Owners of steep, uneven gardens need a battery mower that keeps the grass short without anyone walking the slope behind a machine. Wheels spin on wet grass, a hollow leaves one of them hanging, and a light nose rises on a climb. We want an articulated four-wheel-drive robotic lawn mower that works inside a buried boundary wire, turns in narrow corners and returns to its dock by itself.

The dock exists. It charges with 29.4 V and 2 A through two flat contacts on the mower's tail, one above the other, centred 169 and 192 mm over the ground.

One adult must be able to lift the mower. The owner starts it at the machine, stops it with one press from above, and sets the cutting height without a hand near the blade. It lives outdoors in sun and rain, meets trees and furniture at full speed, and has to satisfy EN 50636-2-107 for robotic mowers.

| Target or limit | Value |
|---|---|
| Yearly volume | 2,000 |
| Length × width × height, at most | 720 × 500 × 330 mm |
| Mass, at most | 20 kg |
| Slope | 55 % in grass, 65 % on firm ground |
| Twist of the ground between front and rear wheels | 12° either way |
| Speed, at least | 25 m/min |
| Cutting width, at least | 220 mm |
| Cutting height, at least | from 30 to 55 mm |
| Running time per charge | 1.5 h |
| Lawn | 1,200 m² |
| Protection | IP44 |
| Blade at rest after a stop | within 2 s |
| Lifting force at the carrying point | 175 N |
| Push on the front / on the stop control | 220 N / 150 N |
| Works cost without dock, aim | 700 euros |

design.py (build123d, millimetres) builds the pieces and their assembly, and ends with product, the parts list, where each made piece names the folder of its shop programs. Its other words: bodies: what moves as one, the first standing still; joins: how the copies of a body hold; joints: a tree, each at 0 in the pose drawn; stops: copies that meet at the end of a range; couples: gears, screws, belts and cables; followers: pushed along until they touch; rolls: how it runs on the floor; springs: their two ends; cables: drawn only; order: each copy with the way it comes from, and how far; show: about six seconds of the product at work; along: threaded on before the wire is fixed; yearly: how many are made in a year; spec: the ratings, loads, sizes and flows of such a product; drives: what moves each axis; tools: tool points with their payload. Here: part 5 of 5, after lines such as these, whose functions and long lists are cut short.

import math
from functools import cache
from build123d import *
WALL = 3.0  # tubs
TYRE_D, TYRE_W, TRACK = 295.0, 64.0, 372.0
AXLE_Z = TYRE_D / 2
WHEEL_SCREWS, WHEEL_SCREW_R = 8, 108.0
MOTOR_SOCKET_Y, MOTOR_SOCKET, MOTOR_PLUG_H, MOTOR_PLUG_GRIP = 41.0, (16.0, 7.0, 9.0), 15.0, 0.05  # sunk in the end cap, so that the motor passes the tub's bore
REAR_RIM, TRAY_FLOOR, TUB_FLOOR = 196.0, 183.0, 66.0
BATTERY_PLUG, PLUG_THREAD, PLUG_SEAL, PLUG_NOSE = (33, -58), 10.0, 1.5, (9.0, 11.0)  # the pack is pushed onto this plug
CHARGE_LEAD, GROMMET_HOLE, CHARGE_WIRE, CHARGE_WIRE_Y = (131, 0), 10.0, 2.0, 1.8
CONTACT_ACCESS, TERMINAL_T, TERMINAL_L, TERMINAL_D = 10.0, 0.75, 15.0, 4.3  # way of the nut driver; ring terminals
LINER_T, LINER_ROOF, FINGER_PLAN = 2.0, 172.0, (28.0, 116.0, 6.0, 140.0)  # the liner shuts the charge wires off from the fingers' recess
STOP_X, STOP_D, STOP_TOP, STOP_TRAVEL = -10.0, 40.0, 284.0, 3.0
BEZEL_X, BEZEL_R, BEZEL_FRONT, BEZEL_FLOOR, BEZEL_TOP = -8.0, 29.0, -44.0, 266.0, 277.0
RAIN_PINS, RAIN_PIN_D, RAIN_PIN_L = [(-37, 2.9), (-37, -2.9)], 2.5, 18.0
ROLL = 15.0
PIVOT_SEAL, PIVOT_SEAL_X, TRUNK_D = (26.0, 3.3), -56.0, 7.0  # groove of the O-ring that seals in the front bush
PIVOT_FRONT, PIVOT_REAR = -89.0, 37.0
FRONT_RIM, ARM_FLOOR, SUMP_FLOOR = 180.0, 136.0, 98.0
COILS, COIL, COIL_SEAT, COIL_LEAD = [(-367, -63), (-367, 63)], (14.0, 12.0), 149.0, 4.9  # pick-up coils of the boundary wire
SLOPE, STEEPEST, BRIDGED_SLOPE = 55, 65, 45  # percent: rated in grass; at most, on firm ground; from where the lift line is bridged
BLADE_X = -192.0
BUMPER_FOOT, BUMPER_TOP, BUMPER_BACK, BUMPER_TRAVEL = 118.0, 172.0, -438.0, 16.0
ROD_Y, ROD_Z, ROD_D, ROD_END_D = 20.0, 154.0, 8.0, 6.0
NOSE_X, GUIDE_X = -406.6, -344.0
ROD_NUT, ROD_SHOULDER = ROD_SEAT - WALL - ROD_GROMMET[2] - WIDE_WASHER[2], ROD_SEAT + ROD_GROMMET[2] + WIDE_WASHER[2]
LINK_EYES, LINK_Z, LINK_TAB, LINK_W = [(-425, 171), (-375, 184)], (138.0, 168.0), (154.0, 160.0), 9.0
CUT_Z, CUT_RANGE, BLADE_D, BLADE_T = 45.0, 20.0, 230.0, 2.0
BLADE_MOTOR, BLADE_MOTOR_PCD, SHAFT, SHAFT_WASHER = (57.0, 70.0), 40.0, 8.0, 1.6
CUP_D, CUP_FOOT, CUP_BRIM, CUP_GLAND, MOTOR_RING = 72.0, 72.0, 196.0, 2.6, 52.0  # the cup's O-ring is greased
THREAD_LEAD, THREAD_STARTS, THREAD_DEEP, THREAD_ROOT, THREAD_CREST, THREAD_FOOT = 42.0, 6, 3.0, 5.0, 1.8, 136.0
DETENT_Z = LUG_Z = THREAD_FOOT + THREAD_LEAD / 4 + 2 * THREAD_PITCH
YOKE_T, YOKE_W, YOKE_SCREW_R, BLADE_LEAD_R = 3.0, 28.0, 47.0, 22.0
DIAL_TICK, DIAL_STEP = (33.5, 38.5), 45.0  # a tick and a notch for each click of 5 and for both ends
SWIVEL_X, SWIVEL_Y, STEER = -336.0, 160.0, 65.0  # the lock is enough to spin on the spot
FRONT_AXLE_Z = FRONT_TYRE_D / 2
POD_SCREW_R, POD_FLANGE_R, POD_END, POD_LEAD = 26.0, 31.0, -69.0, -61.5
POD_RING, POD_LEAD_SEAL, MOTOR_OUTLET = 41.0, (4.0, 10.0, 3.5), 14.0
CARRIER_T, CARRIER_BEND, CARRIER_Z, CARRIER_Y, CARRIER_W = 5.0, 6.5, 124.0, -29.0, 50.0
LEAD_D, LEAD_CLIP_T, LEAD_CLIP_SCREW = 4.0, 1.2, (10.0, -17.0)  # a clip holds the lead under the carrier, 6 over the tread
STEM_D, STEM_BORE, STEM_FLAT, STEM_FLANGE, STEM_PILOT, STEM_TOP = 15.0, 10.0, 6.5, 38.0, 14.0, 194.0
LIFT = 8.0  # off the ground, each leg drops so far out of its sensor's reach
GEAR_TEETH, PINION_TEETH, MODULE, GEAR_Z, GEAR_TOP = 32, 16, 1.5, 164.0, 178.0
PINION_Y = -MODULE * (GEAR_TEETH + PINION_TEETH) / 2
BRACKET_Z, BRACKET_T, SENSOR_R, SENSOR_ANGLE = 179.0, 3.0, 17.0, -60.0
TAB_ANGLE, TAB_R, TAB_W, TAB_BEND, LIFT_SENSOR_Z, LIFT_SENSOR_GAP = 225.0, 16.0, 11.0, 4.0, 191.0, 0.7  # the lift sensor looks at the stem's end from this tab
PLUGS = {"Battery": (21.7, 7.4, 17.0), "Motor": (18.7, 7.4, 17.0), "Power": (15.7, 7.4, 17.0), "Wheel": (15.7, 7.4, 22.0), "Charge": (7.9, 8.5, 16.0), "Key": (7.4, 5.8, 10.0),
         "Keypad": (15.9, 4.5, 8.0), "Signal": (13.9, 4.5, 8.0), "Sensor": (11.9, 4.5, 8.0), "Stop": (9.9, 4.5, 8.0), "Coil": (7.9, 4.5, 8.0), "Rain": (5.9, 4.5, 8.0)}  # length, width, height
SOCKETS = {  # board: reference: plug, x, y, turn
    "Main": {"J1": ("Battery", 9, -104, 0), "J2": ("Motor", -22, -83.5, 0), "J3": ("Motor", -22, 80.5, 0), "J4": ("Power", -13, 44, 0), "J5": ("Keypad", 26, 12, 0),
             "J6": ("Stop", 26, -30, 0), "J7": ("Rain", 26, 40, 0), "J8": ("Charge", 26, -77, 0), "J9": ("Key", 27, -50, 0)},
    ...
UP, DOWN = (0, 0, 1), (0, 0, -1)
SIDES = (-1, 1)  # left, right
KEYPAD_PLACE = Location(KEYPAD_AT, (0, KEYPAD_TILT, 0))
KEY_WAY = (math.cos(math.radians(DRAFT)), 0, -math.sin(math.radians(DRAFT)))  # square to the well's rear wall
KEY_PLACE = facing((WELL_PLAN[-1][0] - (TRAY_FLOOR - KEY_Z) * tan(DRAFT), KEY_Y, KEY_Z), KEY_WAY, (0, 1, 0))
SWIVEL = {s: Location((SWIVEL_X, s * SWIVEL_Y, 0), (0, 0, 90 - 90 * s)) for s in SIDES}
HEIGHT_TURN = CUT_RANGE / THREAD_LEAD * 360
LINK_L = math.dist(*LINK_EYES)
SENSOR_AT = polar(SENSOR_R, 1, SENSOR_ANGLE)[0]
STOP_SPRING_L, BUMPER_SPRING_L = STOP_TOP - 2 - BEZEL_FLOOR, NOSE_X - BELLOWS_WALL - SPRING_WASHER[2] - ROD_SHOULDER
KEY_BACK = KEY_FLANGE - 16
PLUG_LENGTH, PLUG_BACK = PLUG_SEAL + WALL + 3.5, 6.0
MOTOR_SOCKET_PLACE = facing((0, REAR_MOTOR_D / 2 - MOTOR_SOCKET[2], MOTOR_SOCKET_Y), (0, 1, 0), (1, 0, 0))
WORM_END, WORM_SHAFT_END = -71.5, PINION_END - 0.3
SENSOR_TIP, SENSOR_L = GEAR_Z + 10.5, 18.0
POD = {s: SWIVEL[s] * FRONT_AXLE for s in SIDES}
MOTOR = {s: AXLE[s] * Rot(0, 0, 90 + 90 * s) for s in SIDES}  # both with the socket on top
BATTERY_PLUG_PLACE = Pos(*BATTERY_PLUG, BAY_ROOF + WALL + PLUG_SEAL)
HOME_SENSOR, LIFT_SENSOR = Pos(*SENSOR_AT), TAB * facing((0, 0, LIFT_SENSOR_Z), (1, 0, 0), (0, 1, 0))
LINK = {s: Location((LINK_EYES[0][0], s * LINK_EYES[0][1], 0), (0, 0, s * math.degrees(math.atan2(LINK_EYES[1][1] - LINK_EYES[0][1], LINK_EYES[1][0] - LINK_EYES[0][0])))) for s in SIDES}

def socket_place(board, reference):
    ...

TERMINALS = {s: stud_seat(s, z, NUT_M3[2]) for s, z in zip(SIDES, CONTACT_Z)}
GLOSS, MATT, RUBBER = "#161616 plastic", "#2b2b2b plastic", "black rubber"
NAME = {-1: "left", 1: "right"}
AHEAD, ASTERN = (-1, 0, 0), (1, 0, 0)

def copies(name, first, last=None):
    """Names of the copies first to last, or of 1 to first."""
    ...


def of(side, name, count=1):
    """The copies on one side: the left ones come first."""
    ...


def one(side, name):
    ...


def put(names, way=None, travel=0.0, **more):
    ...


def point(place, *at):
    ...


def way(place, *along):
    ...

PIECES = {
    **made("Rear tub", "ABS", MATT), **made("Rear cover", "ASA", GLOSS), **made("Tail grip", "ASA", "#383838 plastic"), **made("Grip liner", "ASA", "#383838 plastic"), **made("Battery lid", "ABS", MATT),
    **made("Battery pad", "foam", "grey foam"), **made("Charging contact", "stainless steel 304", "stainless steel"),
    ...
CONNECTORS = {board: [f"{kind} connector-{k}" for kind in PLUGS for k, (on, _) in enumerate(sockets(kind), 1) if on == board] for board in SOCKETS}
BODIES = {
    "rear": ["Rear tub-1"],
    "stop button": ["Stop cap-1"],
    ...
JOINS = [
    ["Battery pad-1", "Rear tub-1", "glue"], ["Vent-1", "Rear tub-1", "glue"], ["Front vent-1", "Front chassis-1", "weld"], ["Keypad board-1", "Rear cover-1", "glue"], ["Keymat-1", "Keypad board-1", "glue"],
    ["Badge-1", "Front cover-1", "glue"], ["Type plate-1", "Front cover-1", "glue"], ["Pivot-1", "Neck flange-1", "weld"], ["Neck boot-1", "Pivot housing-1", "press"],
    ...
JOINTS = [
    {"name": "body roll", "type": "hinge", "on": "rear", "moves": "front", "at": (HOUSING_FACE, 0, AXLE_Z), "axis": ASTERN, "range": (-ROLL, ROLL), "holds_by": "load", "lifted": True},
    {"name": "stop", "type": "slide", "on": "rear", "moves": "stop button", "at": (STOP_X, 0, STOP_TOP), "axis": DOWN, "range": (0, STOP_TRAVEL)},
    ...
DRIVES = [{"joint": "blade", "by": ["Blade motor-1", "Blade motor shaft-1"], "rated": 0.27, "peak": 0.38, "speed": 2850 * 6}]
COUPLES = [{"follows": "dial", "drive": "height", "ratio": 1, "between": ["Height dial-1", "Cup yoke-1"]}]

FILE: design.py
for s in SIDES:
    side = NAME[s]
    BODIES[f"{side} rear wheel"] = [c for name, count in (("Rear gearmotor shaft", 1), ("Axle bearing inner ring", 2), ("Rear tyre", 1), ("Rear rim", 1), ("Inner plate", 1), ("Wheel hub", 1), ("Hub cap", 1), ("Cap O-ring", 1),
                                                          ("Rim screw", WHEEL_SCREWS), ("Hub screw", 4), ("Axle washer", 1), ("Axle screw", 1)) for c in of(s, name, count)]
    BODIES[f"{side} steering hub"] = [one(s, "Swivel sleeve"), *of(s, "Stem bearing inner ring", 2), one(s, "Steering gear"), one(s, "Steering magnet")]
    BODIES[f"{side} swivel"] = [c for name, count in (("Stem", 1), ("Carrier", 1), ("Carrier screw", 4), ("Lead clip", 1), ("Lead clip screw", 1), ("Stem circlip", 1), ("Stem grommet", 1),
                                                      ("Pod nose", 1), ("Pod cap", 1), ("Pod screw", 3), ("Front gearmotor", 1), ("Front motor screw", 4), ("Front motor screw seal", 4), ("Pod seal", 1),
                                                      ("Pod O-ring", 2), ("Pod lead seal", 1)) for c in of(s, name, count)]
    BODIES[f"{side} pinion"] = [one(s, name) for name in ("Steering gearmotor shaft", "Steering pinion", "Pinion washer", "Pinion screw")]
    BODIES[f"{side} front wheel"] = [one(s, "Front gearmotor shaft"), one(s, "Front hub"), one(s, "Front rim"), one(s, "Front tyre"), f"Shaft washer-{2 + (s > 0)}", f"Shaft screw-{2 + (s > 0)}"]
    JOINS += [[c, one(s, host), "press"] for host, guests in (("Axle housing", of(s, "Axle bearing outer ring", 2) + of(s, "Axle seal")), ("Rear gearmotor shaft", of(s, "Axle bearing inner ring", 2)),
                                                              ("Rear rim", of(s, "Cap O-ring")), ("Hub cap", of(s, "Cap O-ring")), ("Pod cap", of(s, "Pod lead seal")), ("Rear gearmotor", of(s, "Motor plug")),
                                                              ("Swivel sleeve", of(s, "Stem bearing inner ring", 2) + of(s, "Steering gear")),
                                                              ("Stem", of(s, "Stem grommet")), ("Pod nose", of(s, "Pod seal")), ("Front rim", of(s, "Front tyre"))) for c in guests]
    JOINTS += [
        {"name": f"{side} rear wheel", "type": "hinge", "on": "rear", "moves": f"{side} rear wheel", "at": (0, s * TRACK / 2, AXLE_Z), "axis": (0, -1, 0)},
        {"name": f"{side} steering", "type": "hinge", "on": "front", "moves": f"{side} steering hub", "at": point(SWIVEL[s], 0, 0, ARM_FLOOR), "axis": UP, "range": (-STEER, STEER)},
        {"name": f"{side} lift", "type": "slide", "on": f"{side} steering hub", "moves": f"{side} swivel", "at": point(SWIVEL[s], 0, 0, ARM_FLOOR), "axis": DOWN, "range": (0, LIFT), "holds_by": "load", "lifted": True},
        {"name": f"{side} pinion", "type": "hinge", "on": "front", "moves": f"{side} pinion", "at": point(SWIVEL[s], 0, PINION_Y, BRACKET_Z), "axis": UP},
        {"name": f"{side} front wheel", "type": "hinge", "on": f"{side} swivel", "moves": f"{side} front wheel", "at": point(POD[s], 0, 0, 0), "axis": (0, -1, 0)},
    ]
    COUPLES += [{"follows": f"{side} pinion", "drive": f"{side} steering", "ratio": -GEAR_TEETH / PINION_TEETH, "between": [one(s, "Steering pinion"), one(s, "Steering gear")]}]
    DRIVES += [
        {"joint": f"{side} rear wheel", "by": [one(s, "Rear gearmotor"), one(s, "Rear gearmotor shaft")], "rated": 12, "peak": 20, "speed": 32 * 6},
        {"joint": f"{side} front wheel", "by": [one(s, "Front gearmotor"), one(s, "Front gearmotor shaft")], "rated": 2, "peak": 5, "speed": 85 * 6},
        {"joint": f"{side} steering", "by": [one(s, "Steering gearmotor"), one(s, "Steering gearmotor shaft")], "rated": 0.9, "peak": 1.8, "speed": 72},
    ]


def sealed(screws, way, travel):
    """Screws that are driven with their seals already on, held by the seals' lips."""
    groups = [{"group": f"sealed {screw}", "steps": [put(screw), put(screw.replace("-", " seal-"), tuple(-v for v in way), 30)]} for screw in screws]
    return [*groups, put([f"@{group['group']}" for group in groups], way, travel)]


def drive_unit_steps(s):
    """The seal goes on last, over a fitting sleeve: until then a tube through its bore backs the inner rings while the shaft is pressed in."""
    out, inward = (0, s, 0), (0, -s, 0)
    bearings = list(zip(of(s, "Axle bearing outer ring", 2), of(s, "Axle bearing inner ring", 2)))
    return [{"group": f"{NAME[s]} drive", "steps": [
        put(of(s, "Axle housing")), *[put(list(rings), inward, 30) for rings in bearings[::-1]], put(of(s, "Axle O-ring"), inward, 15),
        put([one(s, "Rear gearmotor"), one(s, "Rear gearmotor shaft")], inward, 70), *sealed(of(s, "Gearmotor screw", 4), out, 75), put(of(s, "Axle seal"), out, 45)]},
        put(f"@{NAME[s]} drive", out, 115), put(of(s, "Axle housing screw", 4), out, 70), put(of(s, "Motor plug"), UP, 95)]


def rear_wheel_steps(s):
    out, inward = (0, s, 0), (0, -s, 0)
    return [{"group": f"{NAME[s]} wheel", "steps": [
        put(of(s, "Rear rim")), put(of(s, "Wheel hub"), inward, 30), put(of(s, "Hub screw", 4), out, 40), put(of(s, "Rear tyre"), inward, 55), put(of(s, "Inner plate"), inward, 60), put(of(s, "Rim screw", WHEEL_SCREWS), out, 25)]},
        put(f"@{NAME[s]} wheel", out, 45), put(of(s, "Axle washer"), out, 35), put(of(s, "Axle screw"), out, 45),
        {"group": f"{NAME[s]} cap", "steps": [put(of(s, "Hub cap")), put(of(s, "Cap O-ring"), inward, 10)]}, put(f"@{NAME[s]} cap", out, 20)]


def front_wheel_steps(s):
    out, inward, side, k = (0, s, 0), (0, -s, 0), NAME[s], 2 + (s > 0)
    lower, upper = zip(of(s, "Stem bearing outer ring", 2), of(s, "Stem bearing inner ring", 2))
    (outer_ring, inner_ring), nuts = of(s, "Pod O-ring", 2), of(s, "Sensor nut", 4)
    away, toward = way(SWIVEL[s] * LIFT_SENSOR, 0, 0, 1), way(SWIVEL[s] * LIFT_SENSOR, 0, 0, -1)
    return [
        put(list(lower), DOWN, 150), put(list(upper), UP, 140), put(of(s, "Swivel sleeve"), DOWN, 160),
        {"group": f"{side} gear", "steps": [put(of(s, "Steering gear")), put(of(s, "Steering magnet"), UP, 10)]}, put(f"@{side} gear", UP, 130),
        {"group": f"{side} pod", "steps": [put(of(s, "Pod nose")), put(of(s, "Pod seal"), out, 10), put([one(s, "Front gearmotor"), one(s, "Front gearmotor shaft")], inward, 65),
                                           *sealed(of(s, "Front motor screw", 4), out, 35), put(outer_ring, inward, 55)]},
        {"group": f"{side} pod end", "steps": [put(of(s, "Pod cap")), put(of(s, "Pod lead seal"), UP, 20), put(inner_ring, out, 10)]},
        {"group": f"{side} small wheel", "steps": [put(of(s, "Front hub")), put(of(s, "Front rim"), inward, 20), put(of(s, "Front tyre"), out, 55)]},
        {"group": f"{side} leg", "steps": [
            put(of(s, "Carrier")), put(of(s, "Stem"), UP, 10), put(of(s, "Carrier screw", 4), DOWN, 115), put(of(s, "Lead clip"), DOWN, 105), put(of(s, "Lead clip screw"), DOWN, 110),
            put(f"@{side} pod", out, 100), put(f"@{side} pod end", inward, 50), put(of(s, "Pod screw", 3), inward, 65),
            put(f"@{side} small wheel", out, 60), put(f"Shaft washer-{k}", out, 10), put(f"Shaft screw-{k}", out, 20)]},
        put(f"@{side} leg", DOWN, 180), put(of(s, "Stem circlip"), UP, 120), put(of(s, "Stem grommet"), UP, 120),
        {"group": f"{side} steering drive", "steps": [
            put(of(s, "Steering bracket")), put(of(s, "Steering sensor"), UP, 35), put(nuts[0], DOWN, 15), put(nuts[1], UP, 25), put(of(s, "Lift sensor"), toward, 30), put(nuts[2], toward, 25), put(nuts[3], away, 25),
            put([one(s, "Steering gearmotor"), one(s, "Steering gearmotor shaft")], UP, 40), put(of(s, "Steering motor screw", 4), DOWN, 20),
            put(of(s, "Steering pinion"), DOWN, 15), put(of(s, "Pinion washer"), DOWN, 10), put(of(s, "Pinion screw"), DOWN, 15)]},
        put(f"@{side} steering drive", UP, 130), put(of(s, "Bracket screw", 4), UP, 120)]


KEYPAD_WAY = way(KEYPAD_PLACE, 0, 0, 1)
ORDER = [
    put("Rear tub-1"), put(copies("Roll buffer", 2), UP, 140), put("Charge lead seal-1", DOWN, 130), put("Vent-1", UP, 75),
    put("Battery plug seal-1", UP, 140), put("Battery plug-1", UP, 160), put("Battery plug nut-1", DOWN, 55), *drive_unit_steps(-1), *drive_unit_steps(1),
    {"group": "pivot bearing", "steps": [put("Pivot housing-1"), put("Pivot bush-1", AHEAD, 30), put("Pivot bush-2", ASTERN, 30), put("Housing O-ring-1", ASTERN, 75)]},
    put("@pivot bearing", AHEAD, 95), put(copies("Pivot housing screw", 4), AHEAD, 50), put("Neck boot-1", AHEAD, 30),
    {"group": "pivot", "steps": [put("Pivot-1"), put("Neck flange-1", AHEAD, 20), put("Pivot O-ring-1", ASTERN, 100), put("Trunk grommet-1", AHEAD, 15), put("Trunk grommet-2", ASTERN, 15)]},
    {"group": "front frame", "steps": [put("Front chassis-1"), put(copies("Weight insert", 4), DOWN, 55), put(copies("Neck insert", 4), ASTERN, 15), put("Neck O-ring-1", ASTERN, 10), put("@pivot", ASTERN, 15),
                                       put(copies("Neck bolt", 4), ASTERN, 130), put("Front vent-1", UP, 85)]},
    put("@front frame", AHEAD, 115), put("Roll lever-1", path=[(12, 0, 0), (0, 0, 130)]), put("Pivot circlip-1", path=[(8, 0, 0), (0, 0, 130)]),
    put("Left guard-1", (0, -1, 0), 160), put("Right guard-1", (0, 1, 0), 160), put("Blade comb-1", DOWN, 110), put(copies("Guard screw", 6), DOWN, 135),
    put("Cup O-ring-1", UP, 155), put("Seal plate-1", UP, 150), put("Drum-1", UP, 150), put(copies("Drum screw", 4), UP, 160),
    put("Cutter cup-1", UP, 185, lead=THREAD_LEAD, at=(BLADE_X, 0, LUG_Z)), put(["Detent plunger-1", "Detent ball-1"], path=[(-11, 0, 0), (0, 0, 110)]),
    put("Motor O-ring-1", UP, 185), put(["Blade motor-1", "Blade motor shaft-1"], UP, 210), put("Blade shield-1", DOWN, 60), put(copies("Blade motor screw", 4), DOWN, 65),
    put("Cup yoke-1", UP, 60), put(copies("Yoke screw", 2), UP, 65),
    put("Blade hub-1", DOWN, 70), put("Hub set screw-1", ASTERN, 360), put("Shaft washer-1", DOWN, 50), put("Shaft screw-1", DOWN, 55),
    {"group": "bumper bar", "steps": [put("Bumper-1"), put(copies("Rod grommet", 2), AHEAD, 30), put(copies("Rod grommet", 3, 4), ASTERN, 30), put(copies("Rod sleeve", 2), ASTERN, 35),
                                      put(copies("Rod washer", 3, 4), ASTERN, 30), put(copies("Bumper rod", 2), ASTERN, 45), put(copies("Rod washer", 2), AHEAD, 30), put(copies("Rod nut", 2), AHEAD, 30),
                                      put(copies("Hole plug", 2), AHEAD, 15), put(copies("Bump magnet", 2), ASTERN, 10),
                                      put(copies("Bumper spring", 2), ASTERN, 110), put(copies("Spring washer", 2), ASTERN, 85), put("Bumper boot-1", ASTERN, 112)]},
    put("@bumper bar", AHEAD, 90), put(copies("Rod clip", 2), UP, 110), put(copies("Bumper link", 2), DOWN, 170), put(copies("Link sleeve", 4), DOWN, 170), put(copies("Link screw", 4), DOWN, 175),
    put(copies("Wire coil", 2), UP, 110), put(copies("Coil screw", 2), UP, 120),
    *front_wheel_steps(-1), *front_wheel_steps(1),
    {"group": "front electronics", "steps": [put("Front board-1"), put(copies("Bump sensor", 2), DOWN, 5), put(CONNECTORS["Front"], UP, 10)]}, put("@front electronics", UP, 95), put(copies("Front board screw", 4), UP, 100),
    {"group": "main electronics", "steps": [put("Main board-1"), put(CONNECTORS["Main"], UP, 10)]}, put("@main electronics", UP, 120), put(copies("Main board screw", 4), UP, 130),
    {"group": "main switch", "steps": [put("Key switch-1"), put("Key switch seal-1", KEY_WAY, 12)]}, put("@main switch", path=[way(KEY_PLACE, 0, 0, -10), (0, 0, 105)]), put("Key switch nut-1", KEY_WAY, 55),
    {"group": "stop switch", "steps": [put("Stop board-1"), put(["Stop switch-1", "Stop switch plunger-1"], UP, 10), put(CONNECTORS["Stop"], DOWN, 10)]},
    {"group": "bezel", "steps": [put("Stop bezel-1"), put(copies("Rain electrode", 2), UP, 25)]},
    {"group": "keypad", "steps": [put("Keypad board-1"), put(CONNECTORS["Keypad"], way(KEYPAD_PLACE, 0, 0, -1), 10), put("Keymat-1", KEYPAD_WAY, 10), put(["Amber light pipe-1", *copies("Green light pipe", 2)], KEYPAD_WAY, 10)]},
    {"group": "rear lid", "steps": [put("Rear cover-1"), put("Stop seal-1", UP, 20), put(copies("Electrode seal", 2), UP, 25), put("Stop spring-1", UP, 25), put("Stop cap-1", UP, 30), put("@bezel", UP, 30),
                                    *sealed(copies("Bezel screw", 2), DOWN, 95), put("@stop switch", DOWN, 80), put(copies("Stop board screw", 2), DOWN, 75), put("@keypad", UP, 60)]},
    put("Rear gasket-1", UP, 65), put(copies("Grip screw seal", 2), UP, 75), put("@rear lid", UP, 75), *sealed(copies("Rear cover screw", 4), DOWN, 270),
    *[{"group": f"contact {k}", "steps": [put(one(s, "Charging contact")), put(of(s, "Contact stud", 2), ASTERN, 15)]} for k, s in enumerate(SIDES, 1)],
    {"group": "tail", "steps": [put("Tail grip-1"), put("@contact 1", ASTERN, 15), put("@contact 2", ASTERN, 15), put(copies("Contact nut", 4), AHEAD, 55),
                                put("Ring terminal-1", path=[(-4, 0, 0), (0, 0, -15)]), put("Ring terminal-2", path=[(-4, 0, 0), (0, 0, -40)]), put(copies("Contact nut", 5, 6), AHEAD, 55), put("Grip liner-1", DOWN, 25)]},
    put("@tail", DOWN, 210), put(copies("Grip screw", 2), DOWN, 205),
    {"group": "front lid", "steps": [put("Front cover-1"), put("Dial O-ring-1", UP, 15), put("Height dial-1", UP, 90), put("Dial retainer-1", DOWN, 75), put("Badge-1", UP, 40), put("Type plate-1", UP, 60)]},
    put("Front gasket-1", UP, 115), put("@front lid", UP, 115), *sealed(copies("Front cover screw", 8), DOWN, 235),
    {"group": "hood", "steps": [put("Hood-1"), put(copies("Hood bush", 3), DOWN, 20)]}, put("@hood", UP, 45),
    put("Nose weight-1", DOWN, 140), put(copies("Weight screw", 4), DOWN, 150),
    put("Battery pad-1", DOWN, 115), put("Battery-1", DOWN, 110), put("Battery lid-1", DOWN, 70), put(copies("Lid screw", 4), DOWN, 85), *rear_wheel_steps(-1), *rear_wheel_steps(1),
    put("Blade-1", DOWN, 50), put(copies("Blade screw", 4), DOWN, 55), put("Key-1", KEY_WAY, 80),
]


def cable(d, *through, finish=RUBBER):
    return {"d": d, "finish": finish, "through": [list(p) for p in through]}


def socket(board, reference, leaving=False):
    """Where a cable goes into its plug, or leaves it."""
    place, high = socket_place(board, reference), PLUGS[SOCKETS[board][reference][0]][2]
    return ("front" if board == "Front" else "rear", point(place, 0, 0, high), way(place, 0, 0, 1 if leaving else -1))


def side_cables(s):
    k, swivel, at, out, inward = s > 0, f"{NAME[s]} swivel", lambda *p: point(SWIVEL[s], *p), (0, s, 0), (0, -s, 0)
    coil_lead, lead_z, wire_y, wire_z = (COILS[k][0], COILS[k][1] + s * COIL_LEAD), CARRIER_Z - LEAD_CLIP_T - LEAD_D / 2, s * CHARGE_WIRE_Y, LINER_ROOF + 5
    lift_sensor, sensors = SWIVEL[s] * LIFT_SENSOR, socket("Front", ("J7", "J8")[k])
    return [
        cable(6, ("rear", point(MOTOR[s] * MOTOR_SOCKET_PLACE, 0, 0, MOTOR_PLUG_H), UP), ("rear", (25, s * 61, 211), (0.8, s * 0.6, 0)), ("rear", (51, s * 82, 178), DOWN), socket("Main", ("J2", "J3")[k])),
        cable(LEAD_D, (swivel, at(0, POD_LEAD, FRONT_AXLE_Z + MOTOR_OUTLET / 2), UP), (swivel, at(0, POD_LEAD, 92), UP), (swivel, at(0, -34, lead_z), out), (swivel, at(0, -11, lead_z), out), (swivel, at(0, 1, 133), UP),
              (swivel, at(0, 0, STEM_TOP - 20), UP), (swivel, at(0, 0, STEM_TOP), UP), ("front", at(0, 0, 200), UP), ("front", at(0, -14, 214), inward), ("front", (SWIVEL_X + 16, s * 62, 216), (0.4, -s, 0)),
              socket("Front", ("J3", "J4")[k])),
        cable(3, ("front", at(0, PINION_Y + WORM_END, BRACKET_Z + BRACKET_T + 12.5), inward), socket("Front", ("J5", "J6")[k])),
        cable(2, ("front", at(*SENSOR_AT, SENSOR_TIP + SENSOR_L), UP), ("front", at(15, -16, 204), way(SWIVEL[s], 1, -0.4, 0)), ("front", at(22, -30, 206), inward), ("front", at(20, -90, 210), inward),
              ("front", (SWIVEL_X - 10, s * 50, 209), (-s - 0.5, -s, -0.3)), sensors),
        cable(2, ("front", point(lift_sensor, 0, 0, STEM_D / 2 + LIFT_SENSOR_GAP + SENSOR_L), way(lift_sensor, 0, 0, 1)), ("front", at(-23, -30, 192), inward), ("front", at(-20, -90, 208), inward),
              ("front", (SWIVEL_X - 13, s * 50, 206), (s - 0.5, -s, -0.3)), sensors),
        cable(4, ("front", (*coil_lead, COIL_SEAT + COIL[1]), UP), ("front", (*coil_lead, 176), UP), ("front", (COILS[k][0], s * 44, 196), inward), socket("Front", ("J9", "J10")[k]), finish="grey rubber"),
        cable(1.4, ("rear", (*RAIN_PINS[not k], BEZEL_TOP - RAIN_PIN_L), DOWN), ("rear", (-34, s * 2.9 + 3, 235), DOWN), ("rear", (20, s + 25, 216), ASTERN), ("rear", (80, s + 38, 200), (1, 0, -0.8)), socket("Main", "J7")),
        cable(CHARGE_WIRE, ("rear", point(TERMINALS[s], TERMINAL_L, 0, TERMINAL_D / 2), inward), ("rear", (165, wire_y, 185) if k else (163, wire_y, 174), DOWN if k else (-1, 0, 0.7)), ("rear", (155, wire_y, wire_z), AHEAD),
              ("rear", (CHARGE_LEAD[0] + 6, wire_y, wire_z - 1), AHEAD), ("rear", (CHARGE_LEAD[0], wire_y, TRAY_FLOOR - 1), UP), ("rear", (CHARGE_LEAD[0], wire_y, TRAY_FLOOR + 6), UP),
              ("rear", (120, s * 1.1 - 3, 199), AHEAD), ("rear", (101, s * 1.1 - 50, 190), (-0.2, -1, -0.4)), socket("Main", "J8"), finish=("black rubber", "red rubber")[k]),
    ]


# Supply: the pack gives 25.9 V through the bay's plug to main board J1 (6 mm cable with the thermistor's wire); the dock charges it with 29.4 V, 2 A through the tail contacts and J8.
# The key switch (J9, fused) works contactor K1, 16 A. With the key out, everything behind K1 is dead and the pack feeds nothing.
# Amperes, rated and at peak torque: blade 4.3 and 6.1, each rear wheel 2.6 and 4.3, each front wheel 1.25 and 3.1, each steering motor 0.7 and 1.4; 13.4 in all at rating.
# Every brushless bridge has a shunt: the processors hold each motor to its peak, the sum to 15 A, and the rear wheels to what keeps the nose down.
# Main board: 5 V 1 A from a step-down converter; 3.3 V 0.3 A and, for the bridges' gates, 12 V 0.1 A from regulators. Two DRV8312 bridges (3.5 A, limited to 4.4 A) drive the rear gearmotors
# and read their Hall sensors and thermistors at J2 and J3. J5 reaches the keypad, J7 the rain electrodes, J6 the stop switch. Tilt comes from the accelerometer.
# RUN is a latch that only the keypad's start key sets. It drops without a processor when the stop switch opens, when a front leg has hung for 0.1 s, or when a lead of either breaks.
# The nose weight keeps the legs seated on a straight climb up to SLOPE in grass and STEEPEST on firm ground. Near those limits a start, a slanting course or a tussock can still let one sink
# with its wheel on the ground, so while the accelerometer shows a steady climb over BRIDGED_SLOPE, the processor bridges the lift line with pulses through a charge pump;
# a jolt, a change of pitch or a processor that stalls ends the pulses, and RUN drops as before. The stop switch is never bridged.
# The pulses hold up only the wheel drives. The blade has a second latch, on the front board: RUN's rise sets it, and RUN's fall, a front leg that has hung for 0.1 s
# or a broken sensor lead drops it there, without a processor; the blade's bridge then shorts its windings until the next start.
# Without RUN the wheel and steering bridges are off, the blade's bridge shorts its windings, and four relays (K2 and K3 on the main board, K1 and K2 on the front board)
# fall and short those of all wheel motors, as they do without power.
# Trunk, main J4 to front J2: 25.9 V 8.2 A, CAN bus, RUN and GROUNDED, through the pivot. A resonator at each processor times the bus.
# Front board: its own 12 V, 5 V and 3.3 V. Three DRV8145 half bridges (20 mohm, over 20 A) drive the blade motor (J1, with Hall sensors and thermistor); two DRV8312 (limited to 3.1 A) the front
# gearmotors (J3, J4); two DRV8871 the steering motors and their encoders (J5, J6). J7 and J8 feed and read each side's straight-ahead and lift sensors, J9 and J10 the wire coils;
# the bump sensors sit under the board.
CABLES = [
    cable(6, ("rear", point(BATTERY_PLUG_PLACE, 0, 0, PLUG_BACK), UP), ("rear", (*BATTERY_PLUG, 160), UP), ("rear", (53, BATTERY_PLUG[1] - 2, 184), (1, -0.3, 0)), ("rear", (78, -92, 182), (0.3, -1, -0.6)), socket("Main", "J1")),
    cable(TRUNK_D, socket("Main", "J4", True), ("rear", (60, 44, 172), UP), ("rear", (60, 22, 194), (0, -1, 0)), ("rear", (60, 0, 171), DOWN), ("rear", (PIVOT_REAR, 0, AXLE_Z), AHEAD), ("front", (PIVOT_FRONT, 0, AXLE_Z), AHEAD),
          ("front", (-128, 28, 168), (-1, 1.1, 0.6)), ("front", (BLADE_X, 63, 190), (-1, 0, 0.25)), ("front", (-246, 42, 210), (-1, -0.7, 0)), socket("Front", "J2")),
    cable(6, ("cutter", (BLADE_X - BLADE_LEAD_R, 0, CUP_FOOT + WALL + BLADE_MOTOR[1]), UP), ("cutter", (BLADE_X - BLADE_LEAD_R, 0, CUP_BRIM), UP), ("front", (-232, 14, 233), (-1, 0.7, 0)),
          ("front", (-272, 22, 226), (-1, -0.5, -0.2)), ("front", (-284, -22, 216), (0, -1, -0.2)), socket("Front", "J1")),
    cable(4, socket("Keypad", "J1", True), ("rear", (72, 6, 205), (0.7, 0.1, -1)), socket("Main", "J5"), finish="grey rubber"),
    cable(4, socket("Stop", "J1", True), ("rear", (15, -12, 218), (1, -0.4, 0)), ("rear", (78, -27, 206), (1, -0.1, -0.5)), socket("Main", "J6"), finish="grey rubber"),
    cable(3, ("rear", point(KEY_PLACE, 0, 0, KEY_BACK), AHEAD), ("rear", (78, 74, 168), (0, -1, 0.3)), ("rear", (84, 0, 180), (0.1, -1, 0)), ("rear", (96, -40, 172), (0.3, -1, -0.6)), socket("Main", "J9"), finish="grey rubber"),
    *side_cables(-1), *side_cables(1),
]

product = {
    "name": "Articulated four-wheel-drive robotic lawn mower",
    "yearly": 2000,
    "pieces": PIECES,
    "bodies": BODIES,
    "joins": JOINS,
    "joints": JOINTS,
    "couples": COUPLES,
    "drives": DRIVES,
    "stops": [
        {"joint": "body roll", "at": ROLL, "between": ["Roll lever-1", "Roll buffer-1"]}, {"joint": "body roll", "at": -ROLL, "between": ["Roll lever-1", "Roll buffer-2"]},
        {"joint": "stop", "at": 0, "between": ["Stop cap-1", "Stop bezel-1"]}, {"joint": "stop", "at": STOP_TRAVEL, "between": ["Stop cap-1", "Rear cover-1"]},
        {"joint": "bump", "at": 0, "between": ["Rod clip-1", "Front chassis-1"]}, {"joint": "bump", "at": BUMPER_TRAVEL, "between": ["Bumper rod-1", "Front chassis-1"]},
        {"joint": "height", "at": -HEIGHT_TURN, "between": ["Cutter cup-1", "Drum-1"]}, {"joint": "height", "at": HEIGHT_TURN, "between": ["Blade shield-1", "Front chassis-1"]},
        *[{"joint": f"{NAME[s]} lift", "at": at, "between": [one(s, leg), one(s, hub)]} for s in SIDES for at, leg, hub in ((0, "Stem", "Swivel sleeve"), (LIFT, "Stem circlip", "Steering gear"))],
    ],
    "followers": [{"joint": "stop switch", "between": ["Stop switch plunger-1", "Stop cap-1"], "toward": -1}, {"joint": "detent", "between": ["Detent ball-1", "Cutter cup-1"], "toward": -1}],
    "springs": [
        {"copy": "Stop spring-1", "from": ["rear", (STOP_X, 0, BEZEL_FLOOR)], "to": ["stop button", (STOP_X, 0, BEZEL_FLOOR + STOP_SPRING_L)]},
        *[{"copy": one(s, "Bumper spring"), "from": ["bumper", (ROD_SHOULDER, s * ROD_Y, ROD_Z)], "to": ["front", (ROD_SHOULDER + BUMPER_SPRING_L, s * ROD_Y, ROD_Z)]} for s in SIDES],
        {"copy": "Bumper boot-1", "from": ["bumper", (BUMPER_BACK, 0, ROD_Z)], "to": ["front", (NOSE_X, 0, ROD_Z)]},
        *[{"copy": one(s, "Bumper link"), "from": ["bumper", point(LINK[s], 0, 0, sum(LINK_TAB) / 2)], "to": ["front", point(LINK[s], LINK_L, 0, sum(LINK_TAB) / 2)]} for s in SIDES],
    ],
    "rolls": {"along": AHEAD, "wheels": [[f"{NAME[s]} {end} wheel", one(s, f"{end.title()} tyre")] for end in ("rear", "front") for s in SIDES]},
    "tools": [{"on": "Blade-1", "at": (BLADE_X, 0, CUT_Z), "payload_kg": 0}],
    "cables": CABLES,
    "order": ORDER,
    "show": [
        {"move": {"hood": 35}, "seconds": 0.3},
        {"move": {"height": -2 * DIAL_STEP}, "seconds": 0.5},
        {"move": {"hood": 0}, "seconds": 0.3},
        {"move": {"roll": 400, "blade": 2160}, "seconds": 1.4, "steady": True},
        {"move": {"bump": BUMPER_TRAVEL, "blade": 2700}, "seconds": 0.3},
        {"move": {"roll": 200, "bump": 0, "blade": 3780}, "seconds": 0.9},
        {"move": {"left steering": 35, "right steering": 30, "blade": 4680}, "seconds": 0.7},
        {"move": {"left steering": 0, "right steering": 0, "body roll": 8, "blade": 5580}, "seconds": 0.8},
        {"move": {"roll": 450, "body roll": 0, "blade": 6660}, "seconds": 0.9},
        {"move": {"stop": STOP_TRAVEL, "blade": 6840}, "seconds": 0.4},
    ],
    "spec": {"size": (640, 448, 295), "grams": 18500, "volts": 25.9, "watts": 75, "run_hours": 1.5, "ip": 44,
             "slope_percent": {"rated": SLOPE, "steepest": STEEPEST, "lift_line_bridged_by_tilt_sensor_over": BRIDGED_SLOPE},
             "loads": [{"on": "Tail grip-1", "newtons": 182, "way": UP}, {"on": "Bumper-1", "newtons": 220, "way": ASTERN}, {"on": "Stop cap-1", "newtons": 150, "way": DOWN}]},
}
